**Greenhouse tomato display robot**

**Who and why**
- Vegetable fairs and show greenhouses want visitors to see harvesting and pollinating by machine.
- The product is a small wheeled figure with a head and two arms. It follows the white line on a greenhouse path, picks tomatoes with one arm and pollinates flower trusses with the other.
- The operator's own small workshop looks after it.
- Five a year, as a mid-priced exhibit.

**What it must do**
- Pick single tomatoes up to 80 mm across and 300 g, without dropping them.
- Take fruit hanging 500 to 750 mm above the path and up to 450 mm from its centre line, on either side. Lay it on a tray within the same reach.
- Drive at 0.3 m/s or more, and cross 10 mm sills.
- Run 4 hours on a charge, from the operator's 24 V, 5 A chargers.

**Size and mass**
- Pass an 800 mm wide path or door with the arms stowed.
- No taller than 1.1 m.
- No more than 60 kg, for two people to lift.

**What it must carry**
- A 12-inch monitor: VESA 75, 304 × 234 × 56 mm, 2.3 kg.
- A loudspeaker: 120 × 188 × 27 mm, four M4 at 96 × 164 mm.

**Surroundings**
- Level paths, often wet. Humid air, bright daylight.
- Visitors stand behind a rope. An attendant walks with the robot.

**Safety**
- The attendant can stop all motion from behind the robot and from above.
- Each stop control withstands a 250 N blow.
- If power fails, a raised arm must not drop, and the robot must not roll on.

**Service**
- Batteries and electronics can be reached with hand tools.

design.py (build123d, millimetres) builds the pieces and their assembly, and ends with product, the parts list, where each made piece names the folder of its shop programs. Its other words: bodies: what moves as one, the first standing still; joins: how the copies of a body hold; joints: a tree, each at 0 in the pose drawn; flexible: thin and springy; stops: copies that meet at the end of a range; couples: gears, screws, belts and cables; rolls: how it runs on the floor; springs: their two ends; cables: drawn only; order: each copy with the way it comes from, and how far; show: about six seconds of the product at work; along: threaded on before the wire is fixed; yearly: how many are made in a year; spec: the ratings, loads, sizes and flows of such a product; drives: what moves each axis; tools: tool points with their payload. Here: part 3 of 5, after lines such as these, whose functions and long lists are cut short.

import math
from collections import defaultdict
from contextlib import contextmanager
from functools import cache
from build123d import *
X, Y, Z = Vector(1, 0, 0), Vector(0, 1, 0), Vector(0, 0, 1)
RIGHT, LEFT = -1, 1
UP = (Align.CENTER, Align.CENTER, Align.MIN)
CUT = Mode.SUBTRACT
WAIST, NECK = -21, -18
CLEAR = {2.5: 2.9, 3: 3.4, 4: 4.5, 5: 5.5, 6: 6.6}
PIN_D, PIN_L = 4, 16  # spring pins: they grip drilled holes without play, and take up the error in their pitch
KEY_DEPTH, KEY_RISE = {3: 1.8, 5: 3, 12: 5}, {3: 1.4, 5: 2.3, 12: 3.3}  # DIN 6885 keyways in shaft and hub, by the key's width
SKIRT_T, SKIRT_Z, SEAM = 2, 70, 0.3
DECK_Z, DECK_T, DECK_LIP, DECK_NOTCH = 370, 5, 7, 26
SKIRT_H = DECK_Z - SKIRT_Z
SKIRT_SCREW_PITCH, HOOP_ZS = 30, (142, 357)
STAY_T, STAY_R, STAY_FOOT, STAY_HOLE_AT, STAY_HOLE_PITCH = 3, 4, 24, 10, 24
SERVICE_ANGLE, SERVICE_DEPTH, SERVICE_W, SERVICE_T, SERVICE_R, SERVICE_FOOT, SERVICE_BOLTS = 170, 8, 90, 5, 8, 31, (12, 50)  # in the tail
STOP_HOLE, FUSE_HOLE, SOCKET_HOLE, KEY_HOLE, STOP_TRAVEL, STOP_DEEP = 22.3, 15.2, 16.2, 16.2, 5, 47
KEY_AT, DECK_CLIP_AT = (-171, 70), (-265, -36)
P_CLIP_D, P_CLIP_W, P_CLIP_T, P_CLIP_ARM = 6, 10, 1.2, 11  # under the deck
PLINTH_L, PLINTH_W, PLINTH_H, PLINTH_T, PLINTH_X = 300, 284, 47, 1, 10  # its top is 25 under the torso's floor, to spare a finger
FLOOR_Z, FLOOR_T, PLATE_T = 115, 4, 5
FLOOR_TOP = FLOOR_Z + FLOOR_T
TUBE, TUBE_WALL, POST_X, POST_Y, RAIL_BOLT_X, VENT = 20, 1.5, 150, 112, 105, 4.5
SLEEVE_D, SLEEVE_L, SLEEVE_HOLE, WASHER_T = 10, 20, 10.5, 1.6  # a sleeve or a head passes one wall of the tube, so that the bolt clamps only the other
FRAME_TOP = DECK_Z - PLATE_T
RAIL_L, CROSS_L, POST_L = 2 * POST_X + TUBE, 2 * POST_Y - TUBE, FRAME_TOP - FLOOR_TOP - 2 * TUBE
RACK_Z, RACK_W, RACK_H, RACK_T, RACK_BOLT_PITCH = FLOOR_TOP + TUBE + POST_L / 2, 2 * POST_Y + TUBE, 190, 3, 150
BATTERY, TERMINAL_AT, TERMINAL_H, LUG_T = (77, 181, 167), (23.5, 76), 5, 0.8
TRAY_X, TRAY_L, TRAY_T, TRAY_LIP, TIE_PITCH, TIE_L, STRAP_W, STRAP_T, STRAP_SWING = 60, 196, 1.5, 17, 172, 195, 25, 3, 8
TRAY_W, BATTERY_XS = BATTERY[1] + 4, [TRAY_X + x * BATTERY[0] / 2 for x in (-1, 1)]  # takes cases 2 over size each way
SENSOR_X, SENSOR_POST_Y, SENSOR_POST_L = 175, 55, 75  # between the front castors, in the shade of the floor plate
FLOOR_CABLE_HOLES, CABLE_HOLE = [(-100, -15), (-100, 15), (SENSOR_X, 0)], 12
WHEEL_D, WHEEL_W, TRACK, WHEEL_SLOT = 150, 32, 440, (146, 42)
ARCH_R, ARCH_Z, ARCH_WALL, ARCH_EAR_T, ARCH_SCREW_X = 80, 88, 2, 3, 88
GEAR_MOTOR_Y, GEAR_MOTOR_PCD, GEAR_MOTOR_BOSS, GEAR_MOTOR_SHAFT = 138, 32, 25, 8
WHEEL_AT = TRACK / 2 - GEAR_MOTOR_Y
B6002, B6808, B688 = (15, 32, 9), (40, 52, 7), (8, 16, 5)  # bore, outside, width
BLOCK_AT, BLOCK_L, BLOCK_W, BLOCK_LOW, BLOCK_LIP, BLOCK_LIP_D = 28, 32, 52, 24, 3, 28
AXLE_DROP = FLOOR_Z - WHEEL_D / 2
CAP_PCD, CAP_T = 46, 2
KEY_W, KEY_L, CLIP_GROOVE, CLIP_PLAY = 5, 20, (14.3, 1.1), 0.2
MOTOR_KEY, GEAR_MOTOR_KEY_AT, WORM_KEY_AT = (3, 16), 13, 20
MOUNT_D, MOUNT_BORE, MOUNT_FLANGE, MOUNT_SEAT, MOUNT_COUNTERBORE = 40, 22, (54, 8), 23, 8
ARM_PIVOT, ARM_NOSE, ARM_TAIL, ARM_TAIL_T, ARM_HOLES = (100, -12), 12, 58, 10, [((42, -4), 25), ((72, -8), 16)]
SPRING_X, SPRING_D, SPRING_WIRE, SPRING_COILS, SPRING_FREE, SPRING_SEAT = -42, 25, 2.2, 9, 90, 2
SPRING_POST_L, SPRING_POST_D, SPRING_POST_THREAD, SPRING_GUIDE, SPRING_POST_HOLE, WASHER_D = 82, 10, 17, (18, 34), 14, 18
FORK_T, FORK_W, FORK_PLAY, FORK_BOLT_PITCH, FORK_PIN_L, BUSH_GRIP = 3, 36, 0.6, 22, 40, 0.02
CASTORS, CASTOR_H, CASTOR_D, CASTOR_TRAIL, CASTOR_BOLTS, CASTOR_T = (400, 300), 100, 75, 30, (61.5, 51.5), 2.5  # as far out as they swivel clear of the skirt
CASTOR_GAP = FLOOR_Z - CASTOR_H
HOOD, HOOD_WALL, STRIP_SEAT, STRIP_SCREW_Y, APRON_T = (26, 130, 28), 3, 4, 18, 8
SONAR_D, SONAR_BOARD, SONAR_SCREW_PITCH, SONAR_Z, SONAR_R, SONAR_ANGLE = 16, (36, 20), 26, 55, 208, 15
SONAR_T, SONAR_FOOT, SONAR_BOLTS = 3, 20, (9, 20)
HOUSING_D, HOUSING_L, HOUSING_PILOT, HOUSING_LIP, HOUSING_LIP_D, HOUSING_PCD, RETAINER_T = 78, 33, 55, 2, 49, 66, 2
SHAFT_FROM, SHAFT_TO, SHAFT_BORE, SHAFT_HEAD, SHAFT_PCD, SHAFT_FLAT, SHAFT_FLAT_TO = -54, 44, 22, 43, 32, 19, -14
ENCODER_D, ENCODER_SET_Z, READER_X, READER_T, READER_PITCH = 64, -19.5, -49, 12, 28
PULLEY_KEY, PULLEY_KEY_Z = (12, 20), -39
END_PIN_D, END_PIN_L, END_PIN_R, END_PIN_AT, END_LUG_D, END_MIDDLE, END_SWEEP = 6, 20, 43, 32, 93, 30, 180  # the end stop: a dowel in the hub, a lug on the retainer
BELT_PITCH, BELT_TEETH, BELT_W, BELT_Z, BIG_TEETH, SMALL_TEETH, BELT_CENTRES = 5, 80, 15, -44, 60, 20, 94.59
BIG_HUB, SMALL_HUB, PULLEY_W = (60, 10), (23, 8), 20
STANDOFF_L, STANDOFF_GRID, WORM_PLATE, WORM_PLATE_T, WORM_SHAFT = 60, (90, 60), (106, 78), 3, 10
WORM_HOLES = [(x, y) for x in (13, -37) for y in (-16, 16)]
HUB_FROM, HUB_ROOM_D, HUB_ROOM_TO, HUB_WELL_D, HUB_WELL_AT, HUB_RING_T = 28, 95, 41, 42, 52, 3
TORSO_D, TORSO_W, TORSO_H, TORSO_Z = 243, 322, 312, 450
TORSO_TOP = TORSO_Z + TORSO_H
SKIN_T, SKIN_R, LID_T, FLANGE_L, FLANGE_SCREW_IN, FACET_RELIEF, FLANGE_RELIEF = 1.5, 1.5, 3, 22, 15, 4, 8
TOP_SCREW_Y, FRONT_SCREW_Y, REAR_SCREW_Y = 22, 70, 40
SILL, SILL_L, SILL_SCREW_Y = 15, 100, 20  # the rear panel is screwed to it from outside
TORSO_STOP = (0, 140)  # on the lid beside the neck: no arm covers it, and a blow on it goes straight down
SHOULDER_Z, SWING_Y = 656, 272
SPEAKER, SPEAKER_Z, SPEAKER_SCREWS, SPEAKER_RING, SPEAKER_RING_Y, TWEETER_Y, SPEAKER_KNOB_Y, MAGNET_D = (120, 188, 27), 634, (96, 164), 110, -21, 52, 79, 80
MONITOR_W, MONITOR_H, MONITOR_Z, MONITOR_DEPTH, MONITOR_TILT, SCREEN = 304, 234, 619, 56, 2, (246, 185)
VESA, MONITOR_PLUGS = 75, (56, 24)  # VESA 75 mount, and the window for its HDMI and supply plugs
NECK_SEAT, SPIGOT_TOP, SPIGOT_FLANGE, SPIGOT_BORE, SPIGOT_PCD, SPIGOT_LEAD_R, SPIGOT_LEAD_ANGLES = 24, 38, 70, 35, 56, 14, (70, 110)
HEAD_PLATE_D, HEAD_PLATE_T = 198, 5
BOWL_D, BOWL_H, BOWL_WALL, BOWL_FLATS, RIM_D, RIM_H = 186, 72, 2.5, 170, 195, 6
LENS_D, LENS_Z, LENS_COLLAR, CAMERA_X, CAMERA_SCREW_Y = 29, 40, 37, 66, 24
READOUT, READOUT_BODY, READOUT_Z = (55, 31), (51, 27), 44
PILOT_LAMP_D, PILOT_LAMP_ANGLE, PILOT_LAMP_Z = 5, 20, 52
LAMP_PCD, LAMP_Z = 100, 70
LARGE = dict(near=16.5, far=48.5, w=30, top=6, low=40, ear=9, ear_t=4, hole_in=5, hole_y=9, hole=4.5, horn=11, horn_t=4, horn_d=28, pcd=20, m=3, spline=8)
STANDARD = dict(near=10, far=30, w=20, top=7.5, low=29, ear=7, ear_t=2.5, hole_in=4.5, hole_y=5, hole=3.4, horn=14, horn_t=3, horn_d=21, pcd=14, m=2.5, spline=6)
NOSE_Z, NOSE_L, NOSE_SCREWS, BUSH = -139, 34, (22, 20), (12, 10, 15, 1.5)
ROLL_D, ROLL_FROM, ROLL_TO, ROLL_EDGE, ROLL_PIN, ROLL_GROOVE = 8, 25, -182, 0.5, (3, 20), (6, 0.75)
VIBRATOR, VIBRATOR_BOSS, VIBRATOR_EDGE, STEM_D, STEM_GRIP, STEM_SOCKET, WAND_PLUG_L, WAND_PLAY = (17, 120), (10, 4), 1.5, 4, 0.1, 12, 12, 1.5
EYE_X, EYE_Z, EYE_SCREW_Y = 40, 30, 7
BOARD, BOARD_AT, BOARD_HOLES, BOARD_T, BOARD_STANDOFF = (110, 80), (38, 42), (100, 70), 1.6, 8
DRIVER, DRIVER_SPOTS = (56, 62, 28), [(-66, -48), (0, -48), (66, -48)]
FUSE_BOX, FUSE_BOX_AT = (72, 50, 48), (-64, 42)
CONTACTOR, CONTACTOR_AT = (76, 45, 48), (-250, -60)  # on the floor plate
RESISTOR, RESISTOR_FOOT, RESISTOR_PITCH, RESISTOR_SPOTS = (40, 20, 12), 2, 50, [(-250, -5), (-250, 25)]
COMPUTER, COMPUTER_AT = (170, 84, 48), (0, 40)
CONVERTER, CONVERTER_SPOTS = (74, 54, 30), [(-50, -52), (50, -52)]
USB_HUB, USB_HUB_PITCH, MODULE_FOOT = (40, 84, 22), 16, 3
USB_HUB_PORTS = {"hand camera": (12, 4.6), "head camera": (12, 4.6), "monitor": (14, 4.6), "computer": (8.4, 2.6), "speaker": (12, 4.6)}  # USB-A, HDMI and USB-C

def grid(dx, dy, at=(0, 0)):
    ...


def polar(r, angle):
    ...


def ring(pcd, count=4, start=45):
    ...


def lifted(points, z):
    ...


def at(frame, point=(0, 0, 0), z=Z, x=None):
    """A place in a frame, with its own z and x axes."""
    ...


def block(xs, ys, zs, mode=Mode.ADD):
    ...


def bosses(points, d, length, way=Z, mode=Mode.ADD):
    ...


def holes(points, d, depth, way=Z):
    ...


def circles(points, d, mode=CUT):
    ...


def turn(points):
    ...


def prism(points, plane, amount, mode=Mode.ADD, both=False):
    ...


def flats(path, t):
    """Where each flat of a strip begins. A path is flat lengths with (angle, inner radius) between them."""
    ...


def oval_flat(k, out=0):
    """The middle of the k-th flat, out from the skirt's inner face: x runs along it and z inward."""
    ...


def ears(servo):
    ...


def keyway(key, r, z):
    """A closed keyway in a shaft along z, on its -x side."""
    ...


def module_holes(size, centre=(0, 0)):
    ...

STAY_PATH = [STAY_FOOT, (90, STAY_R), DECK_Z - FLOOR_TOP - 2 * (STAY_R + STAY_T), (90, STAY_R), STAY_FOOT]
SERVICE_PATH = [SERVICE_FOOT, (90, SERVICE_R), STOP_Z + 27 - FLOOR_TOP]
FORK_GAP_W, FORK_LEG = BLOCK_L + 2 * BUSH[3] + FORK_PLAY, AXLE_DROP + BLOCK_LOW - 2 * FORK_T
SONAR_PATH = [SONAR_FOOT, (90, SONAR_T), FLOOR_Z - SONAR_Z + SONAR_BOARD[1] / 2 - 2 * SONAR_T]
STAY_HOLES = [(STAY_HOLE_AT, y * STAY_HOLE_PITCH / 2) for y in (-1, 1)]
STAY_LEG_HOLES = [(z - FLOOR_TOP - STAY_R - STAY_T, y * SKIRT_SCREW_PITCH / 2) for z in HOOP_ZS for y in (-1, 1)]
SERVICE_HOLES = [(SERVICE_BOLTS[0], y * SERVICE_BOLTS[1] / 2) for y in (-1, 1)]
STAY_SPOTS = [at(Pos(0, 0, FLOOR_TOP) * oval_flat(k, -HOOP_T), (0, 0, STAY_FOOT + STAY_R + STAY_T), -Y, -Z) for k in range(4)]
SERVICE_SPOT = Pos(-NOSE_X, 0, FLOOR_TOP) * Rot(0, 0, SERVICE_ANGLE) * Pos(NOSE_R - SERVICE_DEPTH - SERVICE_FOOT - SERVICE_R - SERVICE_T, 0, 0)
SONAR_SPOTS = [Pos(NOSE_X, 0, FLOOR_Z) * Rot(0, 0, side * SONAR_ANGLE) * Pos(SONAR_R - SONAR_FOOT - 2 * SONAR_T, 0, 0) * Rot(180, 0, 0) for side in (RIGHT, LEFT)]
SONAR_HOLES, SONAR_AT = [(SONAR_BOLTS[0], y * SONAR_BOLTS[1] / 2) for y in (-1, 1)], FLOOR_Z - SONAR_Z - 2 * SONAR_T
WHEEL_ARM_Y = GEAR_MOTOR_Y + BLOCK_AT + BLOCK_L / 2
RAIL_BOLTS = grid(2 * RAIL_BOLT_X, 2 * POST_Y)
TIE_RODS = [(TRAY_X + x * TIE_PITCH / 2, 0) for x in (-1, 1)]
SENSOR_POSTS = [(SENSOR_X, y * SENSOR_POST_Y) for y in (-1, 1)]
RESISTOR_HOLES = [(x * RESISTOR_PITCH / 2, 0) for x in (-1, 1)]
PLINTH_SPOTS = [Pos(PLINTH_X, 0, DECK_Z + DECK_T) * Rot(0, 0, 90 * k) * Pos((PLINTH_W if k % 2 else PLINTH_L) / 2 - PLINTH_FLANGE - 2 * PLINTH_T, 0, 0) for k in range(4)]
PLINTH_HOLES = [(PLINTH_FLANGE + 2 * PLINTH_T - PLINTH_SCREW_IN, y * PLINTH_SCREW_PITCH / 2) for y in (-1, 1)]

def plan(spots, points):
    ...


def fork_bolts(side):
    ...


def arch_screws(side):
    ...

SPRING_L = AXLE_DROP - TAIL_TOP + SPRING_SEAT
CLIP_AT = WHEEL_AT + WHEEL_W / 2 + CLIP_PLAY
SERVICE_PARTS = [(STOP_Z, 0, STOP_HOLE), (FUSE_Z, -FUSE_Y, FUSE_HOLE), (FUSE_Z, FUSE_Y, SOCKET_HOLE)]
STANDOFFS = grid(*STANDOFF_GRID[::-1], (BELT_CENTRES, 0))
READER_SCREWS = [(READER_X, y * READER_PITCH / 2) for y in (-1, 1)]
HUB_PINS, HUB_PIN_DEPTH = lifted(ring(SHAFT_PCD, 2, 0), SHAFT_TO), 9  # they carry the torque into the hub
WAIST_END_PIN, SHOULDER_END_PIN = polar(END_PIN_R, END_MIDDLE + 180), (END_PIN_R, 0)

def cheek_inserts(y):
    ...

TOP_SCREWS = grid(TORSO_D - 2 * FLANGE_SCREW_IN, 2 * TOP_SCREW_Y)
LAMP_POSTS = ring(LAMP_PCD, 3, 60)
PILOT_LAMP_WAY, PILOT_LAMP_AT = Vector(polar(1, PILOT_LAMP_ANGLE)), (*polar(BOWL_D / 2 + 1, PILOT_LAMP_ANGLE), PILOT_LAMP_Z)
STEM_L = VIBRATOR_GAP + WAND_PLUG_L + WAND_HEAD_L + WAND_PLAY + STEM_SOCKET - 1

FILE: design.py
@cache
def make_circlip():
    with BuildPart() as clip:
        with BuildSketch():
            with Locations((-0.5, 0)):
                Circle(9)
            circles([(9, -2.6), (9, 2.6)], 3.8, Mode.ADD)
            circles([(9, -2.6), (9, 2.6)], 1.7)
            circles([(0, 0)], CLIP_GROOVE[0])
            Rectangle(12, 1.2, align=(Align.MIN, Align.CENTER), mode=CUT)
        extrude(amount=1)
    return clip.part


@cache
def make_bush():
    d, length, flange, t = BUSH
    with BuildPart() as bush:
        turn([(ROLL_D / 2 + 0.02, -length + t), (d / 2, -length + t, 0.4), (d / 2, 0), (flange / 2, 0), (flange / 2, t), (ROLL_D / 2 + 0.02, t, 0.3)])
    return bush.part


# ---------------------------------------------------------------- bought units


@cache
def make_servo_case(large):
    s = LARGE if large else STANDARD
    with BuildPart() as case:
        block((-s["far"], s["near"]), (-s["w"] / 2, s["w"] / 2), (-s["low"], s["top"]))
        fillet(case.edges().filter_by(Axis.Z), 2)
        chamfer(case.edges().group_by(Axis.Z)[0], 1)
        block((-s["far"] - s["ear"], s["near"] + s["ear"]), (-s["w"] / 2 + 1, s["w"] / 2 - 1), (-s["ear_t"], 0))
        holes(lifted(ears(s), 0), s["hole"], s["ear_t"], -Z)
        holes([(0, 0, s["top"])], s["spline"] + 0.1, 12, -Z)
    return case.part


@cache
def make_servo_output(large):
    s = LARGE if large else STANDARD
    with BuildPart() as output:
        bosses([(0, 0, s["top"] - 11.9)], s["spline"], s["horn"] - s["top"] + 11.9)
        bosses([(0, 0, s["horn"])], s["horn_d"], s["horn_t"], -Z)
        holes(lifted(ring(s["pcd"]), s["horn"]), s["m"], s["horn_t"], -Z)
    return output.part


@cache
def make_gear_motor():
    with BuildPart() as motor:
        turn([(4.05, 2.5), (GEAR_MOTOR_BOSS / 2, 2.5), (GEAR_MOTOR_BOSS / 2, 0), (21, 0, 0.5), (21, -50), (20.5, -50), (20.5, -117), (16, -117), (16, -130, 1), (0, -130), (0, -15), (4.05, -15)])
        holes(lifted(ring(GEAR_MOTOR_PCD), 0), 4, 8, -Z)
    return motor.part


@cache
def make_gear_motor_shaft():
    with BuildPart() as shaft:
        turn([(0, -14.9), (GEAR_MOTOR_SHAFT / 2, -14.9), (GEAR_MOTOR_SHAFT / 2, 22, 0.4), (0, 22)])
        keyway(MOTOR_KEY, GEAR_MOTOR_SHAFT / 2, GEAR_MOTOR_KEY_AT)
    return shaft.part


@cache
def make_worm_motor_shaft():  # the pulley stops on its shoulder
    r, seat = WORM_SHAFT / 2, PLATE_T + STANDOFF_L + WORM_PLATE_T + BELT_Z - PULLEY_W / 2 - SMALL_HUB[1]
    with BuildPart() as shaft:
        turn([(0, -14.9), (r, -14.9), (r, 1.5), (r + 1, 1.5), (r + 1, seat), (r, seat), (r, 30, 0.4), (0, 30)])
        block((r - 1, 2 * r), (-r, r), (seat, 30), CUT)
        keyway(MOTOR_KEY, r, WORM_KEY_AT)
    return shaft.part


@cache
def make_worm_motor():
    with BuildPart() as motor:
        block((-44, 20), (-22, 22), (-38, 0))
        fillet(motor.edges().filter_by(Axis.Z), 3)
        bosses([(0, 0, 0)], 16, 1)
        bosses([(-44, 0, -19)], 36, 50, -X)
        bosses([(-94, y, -19) for y in (-11, 11)], 3, 3, -X)
        holes([(0, 0, 1)], WORM_SHAFT + 0.1, 16, -Z)
        holes(lifted(WORM_HOLES, 0), 4, 8, -Z)
    return motor.part

@cache
def make_wheel_centre():
    half, boss = WHEEL_W / 2, BLOCK_AT + BLOCK_L - WHEEL_AT
    with BuildPart() as centre:
        turn([(7.52, boss), (10, boss), (10, -half), (18, -half), (18, -3), (55, -3), (55, -half), (60, -half), (60, half), (55, half), (55, 3), (18, 3), (18, half), (7.52, half)])
        holes(lifted(ring(74, 6), -3), 24, 6)
        block((-B6002[0] / 2 - KEY_RISE[KEY_W], 0), (-KEY_W / 2, KEY_W / 2), (boss, half), CUT)
    return centre.part


@cache
def make_tyre():
    with BuildPart() as tyre:
        turn([(60, -WHEEL_W / 2), (WHEEL_D / 2, -WHEEL_W / 2, -8), (WHEEL_D / 2, WHEEL_W / 2, -8), (60, WHEEL_W / 2)])
    return tyre.part


CASTOR_AXLE = (-CASTOR_TRAIL, 0, CASTOR_D / 2 - CASTOR_H)


@cache
def make_castor_plate():
    with BuildPart() as plate:
        with BuildSketch():
            RectangleRounded(77, 67, 6)
            circles(grid(*CASTOR_BOLTS), CLEAR[6])
        extrude(amount=-CASTOR_T)
        turn([(0, -CASTOR_T), (23, -CASTOR_T), (23, -6.5), (5, -6.5), (5, -14.2), (7, -14.2), (6, -16.5), (0, -16.5)])
    return plate.part


@cache
def make_castor_fork():
    x, _, z = CASTOR_AXLE
    with BuildPart() as fork:
        prism([(25, -11.5), (-25, -11.5), (x - 11, z - 8, -7), (x + 8, z - 11, -6), (25, -20)], Plane.XZ, 18.5, both=True)
        block((-60, 60), (-16, 16), (-CASTOR_H, -14), CUT)
        turn([(0, -11.5), (25, -11.5), (23, -6.6), (0, -6.6)])
        holes([(0, 0, 0)], 10.2, 15, -Z)
        bosses([(x, -23, z)], 8, 46, Y)
    return fork.part


@cache
def make_castor_wheel():
    with BuildPart() as wheel:
        half = [(4.1, 15.8), (9, 15.8), (9, 6), (25, 6), (25, 12.5), (CASTOR_D / 2, 12.5, -4)]
        turn(half + [(p[0], -p[1], *p[2:]) for p in half[::-1]])
    return wheel.part


BIG_R, SMALL_R = (n * BELT_PITCH / (2 * math.pi) for n in (BIG_TEETH, SMALL_TEETH))
BELT_SLOPE = math.asin((BIG_R - SMALL_R) / BELT_CENTRES)
BELT_RUN = BELT_CENTRES * math.cos(BELT_SLOPE)
BIG_PHASE = 90 - math.degrees(BELT_SLOPE) + 180 / BIG_TEETH - WAIST
SMALL_PHASE = 90 - math.degrees(BELT_SLOPE + (-BELT_RUN + BELT_PITCH / 2) % BELT_PITCH / SMALL_R)


@cache
def make_pulley(big):  # HTD 5M; the large one has its hub up
    teeth, r, bore, (hub, long), phase = (BIG_TEETH, BIG_R, B6808[0], BIG_HUB, BIG_PHASE) if big else (SMALL_TEETH, SMALL_R, WORM_SHAFT, SMALL_HUB, SMALL_PHASE)
    half, way, key = PULLEY_W / 2, 1 if big else -1, (PULLEY_KEY if big else MOTOR_KEY)[0]
    with BuildPart() as pulley:
        with BuildSketch():
            Circle(r - 0.57)
            with PolarLocations(r - 1.1, teeth, phase):
                Circle(1.65, mode=CUT)
        extrude(amount=half, both=True)
        bosses([(0, 0, -half), (0, 0, half - 1.5)], 2 * r + 4, 1.5)
        bosses([(0, 0, way * half)], hub, long, Z * way)
        holes([(0, 0, -PULLEY_W)], bore + 0.04, 2 * PULLEY_W)
        block((-bore / 2 - KEY_RISE[key], 0), (-key / 2, key / 2), (-PULLEY_W, PULLEY_W), CUT)
        holes([(hub / 2, 0, way * (half + long / 2))], 4, hub / 2, -X)
    return pulley.part


def on_belt(s, h):
    """The point s along the belt from the top of the large pulley, h outside the pitch line."""
    a = BELT_SLOPE
    if s < BELT_RUN:
        return ((BIG_R + h) * math.sin(a) + s * math.cos(a), (BIG_R + h) * math.cos(a) - s * math.sin(a))
    s -= BELT_RUN
    if s < SMALL_R * (math.pi - 2 * a):
        return (BELT_CENTRES + (SMALL_R + h) * math.sin(a + s / SMALL_R), (SMALL_R + h) * math.cos(a + s / SMALL_R))
    s -= SMALL_R * (math.pi - 2 * a)
    if s < BELT_RUN:
        return (BELT_CENTRES + (SMALL_R + h) * math.sin(a) - s * math.cos(a), -(SMALL_R + h) * math.cos(a) - s * math.sin(a))
    return polar(BIG_R + h, math.degrees(a - math.pi / 2 - (s - BELT_RUN) / BIG_R))


@cache
def make_belt():
    tooth = [(-1.3, -0.54), (-0.7, -2.3), (0.7, -2.3), (1.3, -0.54)]
    top, far = on_belt(0, 1.2), on_belt(BELT_RUN, 1.2)
    with BuildPart() as belt:
        with BuildSketch():
            with BuildLine():
                Line(top, far)
                ThreePointArc(far, (BELT_CENTRES + SMALL_R + 1.2, 0), (far[0], -far[1]))
                Line((far[0], -far[1]), (top[0], -top[1]))
                ThreePointArc((top[0], -top[1]), (-BIG_R - 1.2, 0), top)
            make_face()
            Polygon(*[on_belt((k + 0.5) * BELT_PITCH + u, h) for k in range(BELT_TEETH) for u, h in tooth][::-1], align=None, mode=CUT)
        extrude(amount=BELT_W / 2, both=True)
    return belt.part


@cache
def make_encoder_ring():  # its nose bears on the inner bearing
    with BuildPart() as wheel:
        turn([(20.02, -24), (27, -24), (27, -16), (ENCODER_D / 2, -16), (ENCODER_D / 2, -6), (SHAFT_HEAD / 2, -6), (SHAFT_HEAD / 2, HOUSING_LIP), (20.02, HOUSING_LIP)])
        holes([(27, 0, ENCODER_SET_Z)], 4, 10, -X)
    return wheel.part


@cache
def make_encoder_reader():
    with BuildPart() as reader:
        block((READER_X - 8, -ENCODER_D / 2 - 0.3), (-18, 18), (-PLATE_T - READER_T, -PLATE_T))
        holes(lifted(READER_SCREWS, -PLATE_T), CLEAR[3], READER_T, -Z)
    return reader.part


TERMINALS = [(TERMINAL_AT[0], y * TERMINAL_AT[1], BATTERY[2] + TERMINAL_H) for y in (-1, 1)]


@cache
def make_battery():
    w, l, h = BATTERY
    with BuildPart() as battery:
        Box(w, l, h, align=UP)
        fillet(battery.edges().filter_by(Axis.Z), 4)
        chamfer(battery.edges().group_by(Axis.Z)[0], 1.5)
        bosses(TERMINALS, 12, TERMINAL_H, -Z)
        holes(TERMINALS, 5, 9, -Z)
    return battery.part


@cache
def make_link_fuse():  # MIDI, holes 30 apart
    with BuildPart() as fuse:
        with BuildSketch():
            SlotOverall(42, 12)
            circles([(-15, 0), (15, 0)], 5.4)
        extrude(amount=LUG_T)
        Box(16, 12, 8)
    return fuse.part


@cache
def make_module(size, fins):  # a cased unit on a foot, with a terminal strip on top
    l, w, h = size
    with BuildPart() as unit:
        with BuildSketch():
            RectangleRounded(l, w + 20, 3)
            circles(module_holes(size), CLEAR[3])
        extrude(amount=MODULE_FOOT)
        block((-l / 2, l / 2), (-w / 2, w / 2), (0, h - 6))
        block((-l / 2 + 4, l / 2 - 4), (w / 2 - 10, w / 2), (0, h))
        if fins:
            with Locations((0, -7, h - 6)):
                with GridLocations((l - 2) / (fins - 1), 0, fins, 1):
                    Box(2, w - 14, 6, align=UP)
    return unit.part


@cache
def make_brake_resistor():
    with BuildPart() as resistor:
        with BuildSketch():
            RectangleRounded(RESISTOR_PITCH + 10, RESISTOR[1], 2)
            circles(RESISTOR_HOLES, CLEAR[3])
        extrude(amount=RESISTOR_FOOT)
        Box(*RESISTOR, align=UP)
    return resistor.part


def hub_port(name):
    return 0, (list(USB_HUB_PORTS).index(name) - 2) * USB_HUB_PITCH


@cache
def make_usb_hub():
    l, w, h = USB_HUB
    with BuildPart() as hub:
        with BuildSketch():
            RectangleRounded(l, w + 20, 3)
            circles(module_holes(USB_HUB), CLEAR[3])
        extrude(amount=MODULE_FOOT)
        Box(l, w, h, align=UP)
        for name, size in USB_HUB_PORTS.items():
            with Locations((*hub_port(name), h)):
                Box(*size, 2, mode=CUT)
    return hub.part


@cache
def make_panel_part(thread, collar, high, deep):
    """A switch, holder or socket with a threaded barrel; the panel's front is z = 0."""
    with BuildPart() as part:
        turn([(0, -deep), (thread / 2 - 1.5, -deep), (thread / 2 - 1.5, -14), (thread / 2, -14), (thread / 2, 0), (collar / 2, 0), (collar / 2, high, 1), (0, high)])
    return part.part


@cache
def make_stop_body():
    with BuildPart() as body:
        turn([(0, -13), (11, -13), (11, 0), (14.75, 0), (14.75, 11, -1.2), (9.2, 11), (9.2, 5), (0, 5)])
    return body.part


@cache
def make_stop_head():
    with BuildPart() as head:
        turn([(0, 5 + STOP_TRAVEL), (9, 5 + STOP_TRAVEL), (9, 20), (20, 20, -1.5), (20, 39, -9.5), (0, 39)])
    return head.part


@cache
def make_stop_contacts():
    with BuildPart() as contacts:
        with BuildSketch(Plane.XY.offset(-13)):
            RectangleRounded(29.5, 29.5, 2)
        extrude(amount=-6)
        for y in (-1, 1):
            block((-19, 19), (y * 0.15, y * 9.85), (-STOP_DEEP, -19))
    return contacts.part


@cache
def make_switch_key():
    with BuildPart() as key:
        prism([(-4, 8), (4, 8), (12, 13, -4), (12, 23, -4), (-12, 23, -4), (-12, 13, -4)], Plane.XZ, 2.5, both=True)
    return key.part


@cache
def make_line_sensor():
    with BuildPart() as sensor:
        block((-9, 9), (-48, 48), (-1.6, 0))
        with Locations((0, 0, -2.6)):
            with GridLocations(0, 12, 1, 8):
                Box(4, 6, 2)
        holes([(x * 6, x * STRIP_SCREW_Y, 0) for x in (-1, 1)], 3.2, 1.6, -Z)
    return sensor.part


@cache
def make_sonar():  # a transducer on the board that drives it
    with BuildPart() as sonar:
        with BuildSketch():
            RectangleRounded(*SONAR_BOARD, 2)
            circles([(x * SONAR_SCREW_PITCH / 2, 0) for x in (-1, 1)], 3.2)
        extrude(amount=BOARD_T)
        bosses([(0, 0, BOARD_T)], SONAR_D, 12)
        holes([(0, 0, BOARD_T + 12)], SONAR_D - 3, 1, -Z)
    return sonar.part


@cache
def make_speaker():  # its back lies on z = 0
    w, h, deep = SPEAKER
    with BuildPart() as speaker:
        with BuildSketch():
            RectangleRounded(w, h, 4)
        extrude(amount=deep)
        chamfer(speaker.edges().group_by(Axis.Z)[-1], 1.5)
        bosses([(0, SPEAKER_RING_Y, 0)], MAGNET_D, 30, -Z)
        holes([(0, SPEAKER_RING_Y, deep)], SPEAKER_RING, 2, -Z)
        bosses([(0, SPEAKER_RING_Y, deep - 2)], SPEAKER_RING - 7, 1.5)
        holes([(0, SPEAKER_KNOB_Y, deep)], 14, 2, -Z)
        bosses([(0, SPEAKER_KNOB_Y, deep - 2)], 11, 4)
        holes([(0, TWEETER_Y, deep)], 30, 3, -Z)
        with Locations((0, TWEETER_Y, deep - 3)):
            Cone(9, 4, 3, align=UP)
        holes(lifted(grid(*SPEAKER_SCREWS), 0), 4, 9)
    return speaker.part


SCREEN_SPOT = Pos(0, 0, MONITOR_DEPTH) * Rot(-MONITOR_TILT, 0, 0)


@cache
def make_monitor():  # its back lies on z = 0, with y up
    w, h, slab = MONITOR_W / 2, MONITOR_H / 2, 23
    lean = h * math.tan(math.radians(MONITOR_TILT))
    with BuildPart() as monitor:
        prism([(-h, slab + lean), (h, slab + lean + 4), (h, MONITOR_DEPTH - lean), (-h, MONITOR_DEPTH + lean)], Plane.YZ, w, both=True)
        fillet(monitor.edges(), 4)
        prism([(-75, slab + lean + 2), (-53, 0, -8), (80, 0, -12), (h - 3, slab + lean + 5)], Plane.YZ, w - 3, both=True)
        with Locations(SCREEN_SPOT):
            Box(*SCREEN, 6, mode=CUT)
        for x in (-1, 1):  # vents
            with Locations((x * (w - 3), 12, 18)):
                with GridLocations(0, 6.2, 1, 20):
                    Box(12, 2.6, 10, mode=CUT)
        holes(lifted(grid(VESA, VESA), 0), 4, 9)
    return monitor.part


@cache
def make_pane(w, h, t):
    """A screen or a readout's window."""
    with BuildPart() as pane:
        Box(w, h, t, align=UP)
    return pane.part


@cache
def make_head_camera():  # looks along x
    with BuildPart() as camera:
        block((-12, 14), (-19, 19), (-19, 19))
        block((-6, 6), (-CAMERA_SCREW_Y - 4, CAMERA_SCREW_Y + 4), (-19, -17))
        holes([(0, y * CAMERA_SCREW_Y, -19) for y in (-1, 1)], CLEAR[3], 2)
        bosses([(14, 0, 0)], LENS_D - 2, 54, X)
        bosses([(36, 0, 0), (56, 0, 0)], LENS_D, 12, X)
        holes([(68, 0, 0)], LENS_D - 7, 4, -X)
    return camera.part


@cache
def make_hand_camera():  # looks along z
    with BuildPart() as camera:
        Box(22, 22, 16, align=UP)
        bosses([(0, 0, 16)], 14, 11)
        holes([(0, 0, 27)], 9, 1.5, -Z)
        holes([(x * EYE_SCREW_Y, 0, 0) for x in (-1, 1)], 2.5, 6)
    return camera.part


@cache
def make_readout():  # snaps into its window
    w, h = READOUT_BODY
    with BuildPart() as readout:
        Box(*READOUT, 2, align=UP)
        block((-w / 2, w / 2), (-h / 2, h / 2), (-18, 0))
        block((-17, 17), (-7, 7), (1, 2), CUT)
        for x in (-1, 1):
            prism([(x * w / 2, -BOWL_WALL), (x * (w / 2 + 0.7), -BOWL_WALL), (x * w / 2, -BOWL_WALL - 5)], Plane.XZ, 4, both=True)
            block((x * (w / 2 - 1.2), x * (w / 2 - 2.7)), (-h / 2, h / 2), (-18, 0), CUT)
    return readout.part


@cache
def make_lamp():
    with BuildPart() as lamp:
        Cylinder(LAMP_PCD / 2 + 6, 2, align=UP)
        holes(lifted(LAMP_POSTS, 0), CLEAR[3], 2)
        with Locations((0, 0, 2)):
            Cylinder(18, 10, align=UP)
            with PolarLocations(32, 6):
                Cone(7, 4, 8, align=UP)
    return lamp.part


@cache
def make_pilot_lamp():
    r = PILOT_LAMP_D / 2
    with BuildPart() as lamp:
        turn([(0, -10), (r, -10), (r, 0), (r + 0.7, 0), (r + 0.7, 0.8), (1.5, 0.8), (1.5, 3, -1.4), (0, 3)])
    return lamp.part


@cache
def make_vibrator():  # a bearing boss at each end
    r, length, boss, high = VIBRATOR[0] / 2, VIBRATOR[1], VIBRATOR_BOSS[0] / 2, VIBRATOR_BOSS[1]
    with BuildPart() as vibrator:
        turn([(0, -length - high), (boss, -length - high, 0.5), (boss, -length), (r, -length, VIBRATOR_EDGE), (r, 0, VIBRATOR_EDGE), (boss, 0), (boss, high, 0.5), (STEM_D / 2, high), (STEM_D / 2, STEM_L, 0.5), (0, STEM_L)])
    return vibrator.part


# ---------------------------------------------------------------- where each copy goes, in the order of assembly

PLACES, BODIES, STEPS = defaultdict(list), defaultdict(list), [[]]
JOINS, JOINTS, COUPLES, DRIVES, STOPS, SPRINGS = [], [], [], [], [], []
BASE = Pos()
TORSO = Rot(0, 0, WAIST)
# The arms reach below the deck, so the controller spreads or lifts them before these joints run to their ends
CLEAR_OF_BASE = {"right shoulder": {"right swing": 34, "elbow": -90}, "left shoulder": {"left swing": 45}, "left elbow": {"left shoulder": 63}}


def numbers(vector):
    return [round(v, 4) + 0.0 for v in vector]


def point(frame, p=(0, 0, 0)):
    return numbers((frame * Pos(*p)).position)


def heading(frame, way=Z):
    return numbers((frame * Pos(way)).position - frame.position)


def copy(name, body, spot):
    PLACES[name].append(spot)
    BODIES[body].append(f"{name}-{len(PLACES[name])}")
    return BODIES[body][-1]


def step(names, frame, way, travel):
    STEPS[-1].append({"put": names, "from": heading(frame, way), "travel": travel})
    return names


def put(name, body, spot, way=Z, travel=40):
    """One piece, which comes from that way in its own frame."""
    return step([copy(name, body, spot)], spot, way, travel)[0]


def several(name, body, frame, points, way=Z, travel=25):
    """Screws, nuts and the like, each with its z along the way that it comes from."""
    return step([copy(name, body, at(frame, p, way)) for p in points], frame, way, travel)


def by_way_of(frame, *moves):
    """The last step goes in by several straight moves, given from its place outward."""
    STEPS[-1][-1] = {"put": STEPS[-1][-1]["put"], "path": [heading(frame, move) for move in moves]}


@contextmanager
def group(name, frame, way, travel):
    STEPS.append([])
    yield
    steps = STEPS.pop()
    STEPS[-1].append({"group": name, "steps": steps})
    step(["@" + name], frame, way, travel)


def join(kind, piece, *others):
    JOINS.extend([piece, other, kind] for other in others)


def hinge(name, on, moves, frame, way=Z, limits=None, pose=0):
    JOINTS.append({"name": name, "type": "hinge", "on": on, "moves": moves, "at": point(frame), "axis": heading(frame, way)})
    if limits:
        JOINTS[-1]["range"] = [v - pose for v in limits]
    if name in CLEAR_OF_BASE:
        JOINTS[-1]["after"] = CLEAR_OF_BASE[name]


def drive(joint, by, rated, peak, speed, brake=False):
    DRIVES.append({"joint": joint, "by": by, "rated": rated, "peak": peak, "speed": speed, "brake": brake})


def end_stops(low, high):
    """The pairs that meet at the two ends of the last joint."""
    STOPS.extend({"joint": JOINTS[-1]["name"], "at": end, "between": pair} for end, pair in zip(JOINTS[-1]["range"], (low, high)))


def key(size, body, shaft, r, z):
    return put(f"Key {size[0]}x{size[1]}", body, at(shaft, (KEY_DEPTH[size[0]] - r, 0, z), -X, Z), Z, 10)


def tie(name, body, spot, *held):
    STEPS[-1].append({"put": [copy(name, body, spot)], "in_place": "tied"})
    join("tie", BODIES[body][-1], *held)


def bearing(size, fixed, turning, spot, way=Z, travel=40):
    return step([copy(f"Bearing {size} outer ring", fixed, spot), copy(f"Bearing {size} inner ring", turning, spot)], spot, way, travel)


def servo(kind, fixed, turning, seat, horn, way, travel=50):
    """horn: a frame on the servo's axis that gives the turn of its output."""
    output = at(BASE, seat.position, Vector(heading(seat)), Vector(heading(horn, X)))
    return step([copy(f"{kind} servo case", fixed, seat), copy(f"{kind} servo output", turning, output)], seat, way, travel)


def arm_swing(x, y, rise):
    """The angle about the wheel arm's pivot by which a point rises so far."""
    x, y = ARM_PIVOT[0] - x, y - ARM_PIVOT[1]
    return round(math.degrees(math.asin((y + rise) / math.hypot(x, y)) - math.atan2(y, x)), 2)


def wheel_drive(side, name):
    arm, wheel, y = f"{name} wheel arm", f"{name} wheel", side * WHEEL_ARM_Y
    axle = at(BASE, (0, side * GEAR_MOTOR_Y, WHEEL_D / 2), Y * side, X * -side)
    flank = at(BASE, (0, y + BLOCK_L / 2, WHEEL_D / 2), -Y, X)
    fork = at(BASE, (ARM_PIVOT[0], y - side * (FORK_GAP_W / 2 + FORK_T), WHEEL_D / 2 - BLOCK_LOW), Y * side, Z)
    pivot, post = fork * Pos(ARM_NOSE, 0, 0), Pos(SPRING_X, y, FLOOR_Z)
    put("Spring post", "base", post, -Z, 10)
    put("Screw M6x16", "base", post * Pos(0, 0, FLOOR_T))
    spring = put("Wheel spring", "base", post * Pos(0, 0, -SPRING_L), -Z, 90)
    with group(f"{name} wheel drive", BASE, -Z, 160):
        lever = put("Wheel arm", arm, flank)
        for z, way in ((0, -Z), (BLOCK_L, Z)):
            join("press", lever, put("Bush", arm, at(flank, (*ARM_PIVOT, z), way), Z, 15))
        with group(f"{name} axle", axle, -Z, 90):
            shaft = put("Axle", wheel, axle)
            inner = bearing(6002, arm, wheel, axle * Pos(0, 0, BLOCK_AT + BLOCK_LIP), Z, 80)
            put("Axle sleeve", wheel, axle * Pos(0, 0, BLOCK_AT + BLOCK_LIP + B6002[2]), Z, 70)
            put("Axle spacer", arm, axle * Pos(0, 0, BLOCK_AT + BLOCK_LIP + B6002[2]), Z, 70)
            outer = bearing(6002, arm, wheel, axle * Pos(0, 0, BLOCK_AT + BLOCK_L - B6002[2]), Z, 60)
        with group(f"{name} wheel motor", axle, -Z, 35):
            motor = step([copy("Wheel motor", arm, axle * Rot(0, 0, 45)), copy("Wheel motor shaft", wheel, axle)], axle, Z, 30)
            key(MOTOR_KEY, wheel, axle, GEAR_MOTOR_SHAFT / 2, GEAR_MOTOR_KEY_AT)
            put("Motor mount", arm, axle, Z, 30)
            several("Screw M4x30", arm, axle, lifted(ring(GEAR_MOTOR_PCD, 4, 0), MOUNT_SEAT), Z, 40)
        put("Bearing cap", arm, axle * Pos(0, 0, BLOCK_AT + BLOCK_L), Z, 50)
        several("Screw M4x40", arm, axle, lifted(ring(CAP_PCD), BLOCK_AT + BLOCK_L + CAP_T), Z, 45)
        key((KEY_W, KEY_L), wheel, axle, B6002[0] / 2, WHEEL_AT)
        step([copy("Wheel centre", wheel, axle * Pos(0, 0, WHEEL_AT)), copy("Tyre", wheel, axle * Pos(0, 0, WHEEL_AT))], axle, Z, 50)
        clip = put("Circlip", wheel, axle * Pos(0, 0, CLIP_AT), Z, 10)
        put("Arm fork", "base", fork, X, 50)
        put("Shoulder screw 8x40", "base", pivot * Pos(0, 0, FORK_T), Z, 55)
        several("Lock nut M6", "base", pivot, [(0, 0, 0)], -Z, 15)
    several("Screw M5x8", "base", BASE, lifted(fork_bolts(side), FLOOR_TOP))
    washer = put("Wide washer M6", "base", post * Pos(0, 0, -SPRING_POST_L - WASHER_T), -Z, 10)
    several("Screw M6x16", "base", post, [(0, 0, -SPRING_POST_L - WASHER_T)], -Z)
    put("Wheel arch", "base", Pos(0, side * TRACK / 2, FLOOR_TOP))
    several("Screw M4x8", "base", BASE, lifted(arch_screws(side), FLOOR_TOP + ARCH_EAR_T))
    join("press", shaft, inner[1], outer[1])
    join("snap", clip, shaft)
    drop = SPRING_POST_L - AXLE_DROP - BLOCK_LOW
    hinge(f"{name} suspension", "base", arm, Pos(pivot.position.X, y, pivot.position.Z), Y,
          (-arm_swing(SPRING_X - WASHER_D / 2, -BLOCK_LOW - drop, drop), arm_swing(-BLOCK_W / 2, BLOCK_LOW, AXLE_DROP - BLOCK_LOW)))
    end_stops([lever, washer], [lever, "Floor plate-1"])
    SPRINGS.append({"copy": spring, "from": ["base", point(post)], "to": [arm, point(post, (0, 0, -SPRING_L))]})
    hinge(wheel, arm, wheel, axle, Z * side)
    drive(wheel, motor, 5, 10, 290)


CASTOR_SPOTS = dict(zip(("rear right", "rear left", "front right", "front left"), grid(*CASTORS)))


def castor(name):
    top, fork, wheel = Pos(*CASTOR_SPOTS[name], CASTOR_H), f"{name} castor fork", f"{name} castor wheel"
    bolts = grid(*CASTOR_BOLTS)
    several("Screw M6x30", "base", top, lifted(bolts, CASTOR_GAP + FLOOR_T), Z, 35)
    several("Castor spacer", "base", top, lifted(bolts, CASTOR_GAP), -Z, 30)
    step([copy("Castor plate", "base", top), copy("Castor fork", fork, top), copy("Castor wheel", wheel, at(top, CASTOR_AXLE, Y))], BASE, -Z, 30)
    several("Lock nut M6", "base", top, lifted(bolts, -CASTOR_T), -Z, 10)
    hinge(f"{name} castor swivel", "base", fork, top)
    hinge(wheel, fork, wheel, top * Pos(*CASTOR_AXLE), Y)


def worm_frame(unit, toward):
    return at(unit, (BELT_CENTRES, 0, -PLATE_T - STANDOFF_L - WORM_PLATE_T), Z, Y * -toward)


def hollow_joint(name, fixed, turning, unit, angle, toward, sense, limits, pose):
    """Housing, bearings, shaft, encoder, belt and worm motor, on a plate that is there already."""
    rotor, motor_body, motor = unit * Rot(0, 0, angle), f"{name} motor", worm_frame(unit, toward)
    pinion = unit * Pos(BELT_CENTRES, 0, 0)
    worm_shaft = pinion * Pos(0, 0, -PLATE_T - STANDOFF_L - WORM_PLATE_T)
    put("Joint housing", fixed, unit)
    with group(f"{name} shaft", unit, Z, 100):  # it stands on its head while a sleeve presses each inner ring on; the outer rings then slide into the housing
        shaft = put("Hollow shaft", turning, rotor)
        outer = bearing(6808, fixed, turning, unit * Pos(0, 0, HOUSING_L - B6808[2]), -Z, 100)
        put("Joint spacer", fixed, unit * Pos(0, 0, HOUSING_LIP + B6808[2]), -Z, 90)
        inner = bearing(6808, fixed, turning, unit * Pos(0, 0, HOUSING_LIP), -Z, 70)
    retainer = put("Retainer", fixed, at(unit, (0, 0, HOUSING_L + RETAINER_T * (sense < 0)), Z * sense), Z * sense)
    several("Screw M4x40", fixed, unit, lifted(ring(HOUSING_PCD), HOUSING_L + RETAINER_T), Z, 45)
    step([copy("Encoder ring", turning, rotor), copy("Encoder reader", fixed, unit)], unit, -Z, 60)
    several("Screw M3x16", fixed, unit, lifted(READER_SCREWS, -PLATE_T - READER_T), -Z)
    several("Set screw M4x8", turning, rotor, [(SHAFT_FLAT + 8, 0, ENCODER_SET_Z)], X, 10)
    key(PULLEY_KEY, turning, rotor, B6808[0] / 2, PULLEY_KEY_Z)
    big = put("Large pulley", turning, rotor * Pos(0, 0, BELT_Z), -Z)
    several("Set screw M4x8", turning, rotor, [(SHAFT_FLAT + 8, 0, BELT_Z + PULLEY_W / 2 + BIG_HUB[1] / 2)], X, 12)
    several("Standoff M5x60", fixed, unit, lifted(STANDOFFS, -PLATE_T), -Z, 10)
    several("Countersunk screw M5x12", fixed, unit, lifted(STANDOFFS, 0), Z, 15)
    with group(motor_body, unit, -Z, 45):
        worm = step([copy("Worm motor", fixed, motor), copy("Worm motor shaft", motor_body, worm_shaft)], motor, Z, 30)
        put("Worm motor plate", fixed, motor)
        several("Button screw M4x10", fixed, motor, lifted(WORM_HOLES, WORM_PLATE_T))
        key(MOTOR_KEY, motor_body, worm_shaft, WORM_SHAFT / 2, WORM_KEY_AT)
        small = put("Small pulley", motor_body, pinion * Pos(0, 0, BELT_Z))
        several("Set screw M4x6", motor_body, pinion, [(WORM_SHAFT / 2 - 1 + 6, 0, BELT_Z - PULLEY_W / 2 - SMALL_HUB[1] / 2)], X, 10)
    belt = copy("Belt", fixed, unit * Pos(0, 0, BELT_Z))
    STEPS[-1].append({"put": [belt], "in_place": "wound"})  # endless: laid over both pulleys while the motor is loose
    several("Screw M5x10", fixed, motor, lifted(grid(*STANDOFF_GRID), 0), -Z, 15)
    join("press", shaft, inner[1], outer[1])
    hinge(name, fixed, turning, unit, Z * sense, limits, pose)
    end_stops(*[[retainer.replace("Retainer", "End stop pin"), retainer]] * 2)  # the controller halts 2 degrees short of them
    hinge(motor_body, fixed, motor_body, pinion, Z * sense)
    COUPLES.append({"follows": motor_body, "drive": name, "between": [small, big], "belt": belt})
    drive(name, worm, 8, 16, 45, brake=True)  # no brake of its own: the worm locks itself


def hub(name, body, spot, end_pin):
    """Goes on its joint's shaft with the end stop's pin in it; two spring pins are then driven through its web."""
    with group(f"{body} hub", spot, Z, 40):
        piece = put(name, body, spot)
        pin = put("End stop pin", body, spot * Pos(*end_pin, END_PIN_AT), -Z, 25)
        join("press", piece, pin)
        for y in (-1, 1) if name == "Shoulder hub" else ():
            join("press", piece, *several("Insert M4", body, spot, cheek_inserts(y), Y * y, 15))
    pins = several("Hub pin", body, spot * Pos(0, 0, PIN_L - HUB_PIN_DEPTH), HUB_PINS, Z, 45)
    join("press", piece, *pins)
    join("press", pin.replace("End stop pin", "Hollow shaft"), *pins)


def stop_button(name, body, spot, t):
    head = f"{name} stop head"
    unit = step([copy("Stop button body", body, spot), copy("Stop button head", head, spot)], spot, Z, 20)
    put("Stop button nut", body, spot * Pos(0, 0, -t), -Z, 20)
    put("Stop button contacts", body, spot, -Z, 15)
    JOINTS.append({"name": f"{name} stop", "type": "slide", "on": body, "moves": head, "at": point(spot), "axis": heading(spot, -Z), "range": [0, STOP_TRAVEL], "holds_by": unit})


def board(name, body, spot, screws):
    several("Standoff M3x8", body, spot, lifted(screws, 0), Z, 10)
    put(name, body, spot * Pos(0, 0, BOARD_STANDOFF))
    several("Screw M3x6", body, spot, lifted(screws, BOARD_STANDOFF + BOARD_T))


def module(name, body, frame, size, centre):
    put(name, body, frame * Pos(*centre, 0), Z, 20)
    several("Screw M3x6", body, frame, lifted(module_holes(size, centre), MODULE_FOOT), Z, 12)


def panel_part(name, nut, spot, t):
    put(name, "base", spot, Z, 55)
    put(nut, "base", spot * Pos(0, 0, -t), -Z, 50)


RACKS = {x: at(BASE, (x * (POST_X + TUBE / 2), 0, RACK_Z), X * x, Y * x) for x in (-1, 1)}
SERVICE_FACE = SERVICE_SPOT * flats(SERVICE_PATH, SERVICE_T)[1]
SERVICE_SPOTS = [at(SERVICE_FACE, (z - FLOOR_TOP - SERVICE_R - SERVICE_T, y, 0), -Z) for z, y, _ in SERVICE_PARTS]
HOOD_SPOT = Pos(SENSOR_X, 0, FLOOR_Z - SENSOR_POST_L)
STRIP_SPOT = HOOD_SPOT * Pos(0, 0, STRIP_SEAT - HOOD[2])
SONAR_FACES = [at(spot * flats(SONAR_PATH, SONAR_T)[1], (SONAR_AT, 0, 0), -Z, Y) for spot in SONAR_SPOTS]
FLOOR = Pos(0, 0, FLOOR_TOP)
WAIST_UNIT = at(BASE, (0, 0, DECK_Z), Z, -X)
KEY_SPOT, DECK_CLIP = Pos(*KEY_AT, DECK_Z + DECK_T), at(BASE, (*DECK_CLIP_AT, DECK_Z), -Z, X)

def assemble_base():
    put("Floor plate", "base", Pos(0, 0, FLOOR_Z))
    several("Cable gland", "base", BASE, lifted(FLOOR_CABLE_HOLES, FLOOR_Z), -Z)
    wheel_drive(RIGHT, "right")
    wheel_drive(LEFT, "left")
    for k, spot in enumerate(STAY_SPOTS):
        with group(f"stay {k + 1}", spot, Z, 40):
            stay = put("Skirt stay", "base", spot)
            for flat, points in zip(flats(STAY_PATH, STAY_T), (STAY_HOLES, STAY_LEG_HOLES)):
                join("press", stay, *several("Clinch nut M4", "base", spot * flat, lifted(points, STAY_T), Z, 10))
        several("Screw M4x10", "base", spot, lifted(STAY_HOLES, -FLOOR_T), -Z)
    for name in CASTOR_SPOTS:
        castor(name)
    several("Sensor post", "base", BASE, lifted(SENSOR_POSTS, FLOOR_Z), -Z, 10)
    with group("line sensor", BASE, -Z, 15):
        hood = put("Sensor hood", "base", HOOD_SPOT)
        put("Line sensor", "base", STRIP_SPOT, -Z, 15)
        several("Tapping screw 2.9x9.5", "base", STRIP_SPOT, [(x * 6, x * STRIP_SCREW_Y, -BOARD_T) for x in (-1, 1)], -Z, 15)
        join("glue", hood, put("Sensor apron", "base", HOOD_SPOT * Pos(0, 0, -HOOD[2] - APRON_T), -Z, 15))
    several("Screw M4x10", "base", HOOD_SPOT, [(0, y * SENSOR_POST_Y, -HOOD_WALL) for y in (-1, 1)], -Z)
    for spot, face in zip(SONAR_SPOTS, SONAR_FACES):
        put("Sonar bracket", "base", spot, Z, 15)
        several("Screw M4x8", "base", spot, lifted(SONAR_HOLES, SONAR_T), Z, 12)
        put("Sonar", "base", face, Z, 15)
        several("Screw M3x6", "base", face, [(x * SONAR_SCREW_PITCH / 2, 0, BOARD_T) for x in (-1, 1)], Z, 20)
    put("Battery tray", "base", at(BASE, (TRAY_X, -TRAY_W / 2 - TRAY_T, FLOOR_TOP + TRAY_LIP + 2 * TRAY_T), Y, -Z), -X, 30)
    several("Tie rod", "base", BASE, lifted(TIE_RODS, FLOOR_Z + TIE_L - 8), Z, 25)
    several("Nut M6", "base", BASE, lifted(TIE_RODS, FLOOR_Z), -Z, 15)
    several("Nut M6", "base", BASE, lifted(TIE_RODS, FLOOR_TOP + TRAY_T), Z, 190)
    with group("frame", BASE, Z, 200):  # MIG fillet welds
        low = [put("Frame rail", "base", Pos(0, y * POST_Y, FLOOR_TOP + TUBE / 2) * Rot(180, 0, 0)) for y in (-1, 1)]
        posts = [[put("Frame post", "base", at(BASE, (x * POST_X, y * POST_Y, RACK_Z), X * x, Z), X, 20) for x in (-1, 1)] for y in (-1, 1)]
        high = [put("Frame rail", "base", Pos(0, y * POST_Y, FRAME_TOP - TUBE / 2)) for y in (-1, 1)]
        cross = [put("Cross rail", "base", at(BASE, (x * POST_X, 0, FRAME_TOP - TUBE / 2), -Z, Y), -Z) for x in (-1, 1)]
        for rail, spot in zip(low + high, PLACES["Frame rail"]):
            for x in (-1, 1):
                join("press", rail, put("Tube plug", "base", at(spot, (x * RAIL_L / 2, 0, 0), X * x), Z, 12))
    for k in (0, 1):
        join("weld", low[k], *posts[k])
        join("weld", high[k], *posts[k], *cross)
    several("Screw M6x16", "base", BASE, lifted(RAIL_BOLTS, FLOOR_TOP + TUBE_WALL), Z, 40)
    several("Lock nut M6", "base", BASE, lifted(RAIL_BOLTS, FLOOR_Z), -Z, 15)
    for x, name in ((1, "Front rack"), (-1, "Rear rack")):
        bolts = grid(2 * POST_Y, RACK_BOLT_PITCH)
        put(name, "base", RACKS[x])
        several("Screw M6x16", "base", RACKS[x], lifted(bolts, -TUBE_WALL), -Z, 40)  # the heads lie inside the posts, out of the batteries' way
        several("Lock nut M6", "base", RACKS[x], lifted(bolts, RACK_T), Z, 15)
    front, rear = (RACKS[x] * Pos(0, 0, RACK_T) for x in (1, -1))
    module("Computer", "base", front, COMPUTER, COMPUTER_AT)
    module("Logic converter", "base", front, CONVERTER, CONVERTER_SPOTS[0])
    module("Servo converter", "base", front, CONVERTER, CONVERTER_SPOTS[1])
    module("Fuse box", "base", rear, FUSE_BOX, FUSE_BOX_AT)
    for spot in DRIVER_SPOTS:
        module("Motor driver", "base", rear, DRIVER, spot)
    board("Motion board", "base", rear * Pos(*BOARD_AT, 0), grid(*BOARD_HOLES))
    module("Contactor", "base", FLOOR, CONTACTOR, CONTACTOR_AT)
    for centre in RESISTOR_SPOTS:
        put("Brake resistor", "base", FLOOR * Pos(*centre), Z, 20)
        several("Screw M3x6", "base", FLOOR * Pos(*centre), lifted(RESISTOR_HOLES, RESISTOR_FOOT), Z, 15)
    put("Service panel", "base", SERVICE_SPOT)
    several("Screw M5x10", "base", SERVICE_SPOT, lifted(SERVICE_HOLES, SERVICE_T))
    stop_button("tail", "base", SERVICE_SPOTS[0], SERVICE_T)
    panel_part("Fuse holder", "Panel nut M15", SERVICE_SPOTS[1], SERVICE_T)
    panel_part("Charge socket", "Panel nut M16", SERVICE_SPOTS[2], SERVICE_T)
    assemble_batteries()
    with group("waist unit", BASE, Z, 120):
        put("Waist plate", "base", WAIST_UNIT * Pos(0, 0, -PLATE_T))
        hollow_joint("waist", "base", "torso", WAIST_UNIT, WAIST, -1, 1, (-90, 90), WAIST)
    several("Screw M6x35", "base", BASE, lifted(RAIL_BOLTS, DECK_Z), Z, 40)
    for x, y in RAIL_BOLTS:
        several("Bolt sleeve", "base", BASE, [(x, y, FRAME_TOP - TUBE_WALL)], -Z)
        by_way_of(BASE, -29 * Z, 2 * y * Y)
        several("Lock nut M6", "base", BASE, [(x, y, FRAME_TOP - TUBE_WALL - SLEEVE_L)], -Z)
        by_way_of(BASE, -15 * Z, 2 * y * Y)
    with group("deck", BASE, Z, 60):
        put("Deck", "base", Pos(0, 0, DECK_Z))
        step([copy("Key switch", "base", KEY_SPOT), copy("Switch key", "base", KEY_SPOT * Rot(0, 0, -20))], BASE, Z, 40)
        put("Panel nut M16", "base", KEY_SPOT * Pos(0, 0, -DECK_T), -Z, 35)
        put("Button screw M4x16", "base", Pos(*DECK_CLIP_AT, DECK_Z + DECK_T), Z, 20)
        put("P-clip", "base", DECK_CLIP, Z, 15)
        put("Lock nut M4", "base", DECK_CLIP * Pos(0, 0, 2 * P_CLIP_T), Z, 12)
    several("Deck sleeve", "base", BASE, lifted(plan(PLINTH_SPOTS, PLINTH_HOLES), DECK_Z), Z, 10)
    for k, spot in enumerate(PLINTH_SPOTS):
        put("Plinth side" if k % 2 else "Plinth end", "base", spot, Z, 80)
        several("Screw M4x10", "base", spot, lifted(PLINTH_HOLES, PLINTH_T))
    hub("Waist hub", "torso", TORSO * Pos(0, 0, DECK_Z), WAIST_END_PIN)
    several("Screw M4x16", "torso", TORSO, lifted(ring(SHAFT_PCD), DECK_Z + HUB_WELL_AT), Z, 45)


def assemble_batteries():
    """They go in from above while the frame is open. To change them, the right skirt with its hoops, the leads and the strap come off; the front one is
    lifted 28 and drawn out level to the right, between wheel arch and post, and the rear one slides forward into its place and follows."""
    top = FLOOR_TOP + TRAY_T + BATTERY[2]
    cells = [put("Battery", "base", Pos(x, 0, FLOOR_TOP + TRAY_T) * Rot(0, 0, 180 * k), Z, 260) for k, x in enumerate(BATTERY_XS)]
    put("Battery strap", "base", Pos(TRAY_X, 0, top))
    by_way_of(Rot(0, 0, STRAP_SWING), -25 * X, 90 * Z)
    STEPS[-1][-1]["turn"] = {"at": [*TIE_RODS[1], top], "axis": [0, 0, 1], "angle": STRAP_SWING}
    several("Lock nut M6", "base", BASE, lifted(TIE_RODS, top + STRAP_T))
    by_way_of(BASE, 14 * Z, -25 * X, 90 * Z)
    poles = lifted(grid(BATTERY[0] - 2 * TERMINAL_AT[0], 2 * TERMINAL_AT[1], (TRAY_X, 0)), top + TERMINAL_H)
    put("Link fuse", "base", Pos(TRAY_X, -TERMINAL_AT[1], top + TERMINAL_H), Z, 10)
    several("Cable lug", "base", BASE, poles[1::2], Z, 10)
    several("Button screw M5x8", "base", Pos(0, 0, LUG_T), poles, Z, 12)
    for k, (pole, mouth) in enumerate(zip(poles, (X, Y, -X, Y))):
        join("snap", put("Terminal boot", "base", at(BASE, pole, Z, mouth), -X, 15), cells[k // 2])


def assemble_skirt():
    outward = lambda k, out, z: Pos(0, 0, z) * oval_flat(k, out) * Pos(SEAM, 0, 0)
    for k, name in ((0, "Left skirt"), (2, "Right skirt")):
        for z in HOOP_ZS:
            put("Hoop half", "base", outward(k, 0, z), X, 420)
    for k, name in ((0, "Left skirt"), (2, "Right skirt")):
        put(name, "base", outward(k, SKIRT_T, SKIRT_Z + SKIRT_H / 2), X, 420)
    for k in range(4):
        several("Button screw M4x10", "base", oval_flat(k, SKIRT_T), [(x * SKIRT_SCREW_PITCH / 2, -z, 0) for x in (-1, 1) for z in HOOP_ZS], -Z)


SHOULDER_UNITS = {side: at(TORSO, (0, side * TORSO_W / 2, SHOULDER_Z), Y * side, -Z) for side in (RIGHT, LEFT)}
PANELS = {x: at(TORSO, (x * TORSO_D / 2, 0, TORSO_Z), X * -x, Y * -x) for x in (-1, 1)}
SPEAKER_SPOT = at(TORSO, (TORSO_D / 2, 0, SPEAKER_Z), X, Y)
MONITOR_SPOT = at(TORSO, (-TORSO_D / 2, 0, MONITOR_Z), -X, -Y)
LID = TORSO * Pos(0, 0, TORSO_TOP + LID_T)
HEAD = LID * Rot(0, 0, NECK)
BOWL = HEAD * Pos(0, 0, SPIGOT_TOP + HEAD_PLATE_T)
NECK_SERVO = LID * Pos(0, 0, -LID_T) * Rot(0, 0, 90)
READOUT_SPOT = at(BOWL, (0, -BOWL_FLATS / 2, READOUT_Z), -Y, X)
PILOT_LAMP_SPOT = at(BOWL, PILOT_LAMP_AT, PILOT_LAMP_WAY, Z)
TORSO_STOP_SPOT = LID * Pos(*TORSO_STOP)
SIDES = {RIGHT: "right", LEFT: "left"}


def torso_panel(name, spot):
    panel = put(name, "torso", spot)
    join("press", panel, *several("Clinch nut M4", "torso", spot, [(y * TOP_SCREW_Y, TORSO_H - SKIN_T, FLANGE_SCREW_IN) for y in (-1, 1)], -Y, 10))
    return panel


def assemble_hatch():
    """It goes on last but for the skirt: all leads of torso, arms and head are plugged in through its opening."""
    with group("rear panel", TORSO, -X, 100):
        torso_panel("Rear panel", PANELS[-1])
        step([copy("Monitor", "torso", MONITOR_SPOT), copy("Screen", "torso", MONITOR_SPOT * SCREEN_SPOT * Pos(0, 0, -3))], MONITOR_SPOT, Z, 20)
        several("Screw M4x8", "torso", MONITOR_SPOT, lifted(grid(VESA, VESA), -SKIN_T), -Z, 12)
    several("Button screw M4x8", "torso", PANELS[-1], [(x * REAR_SCREW_Y, SILL / 2, 0) for x in (-1, 1)], -Z)
    several("Button screw M4x8", "torso", LID, lifted(TOP_SCREWS[:2], 0), Z, 12)
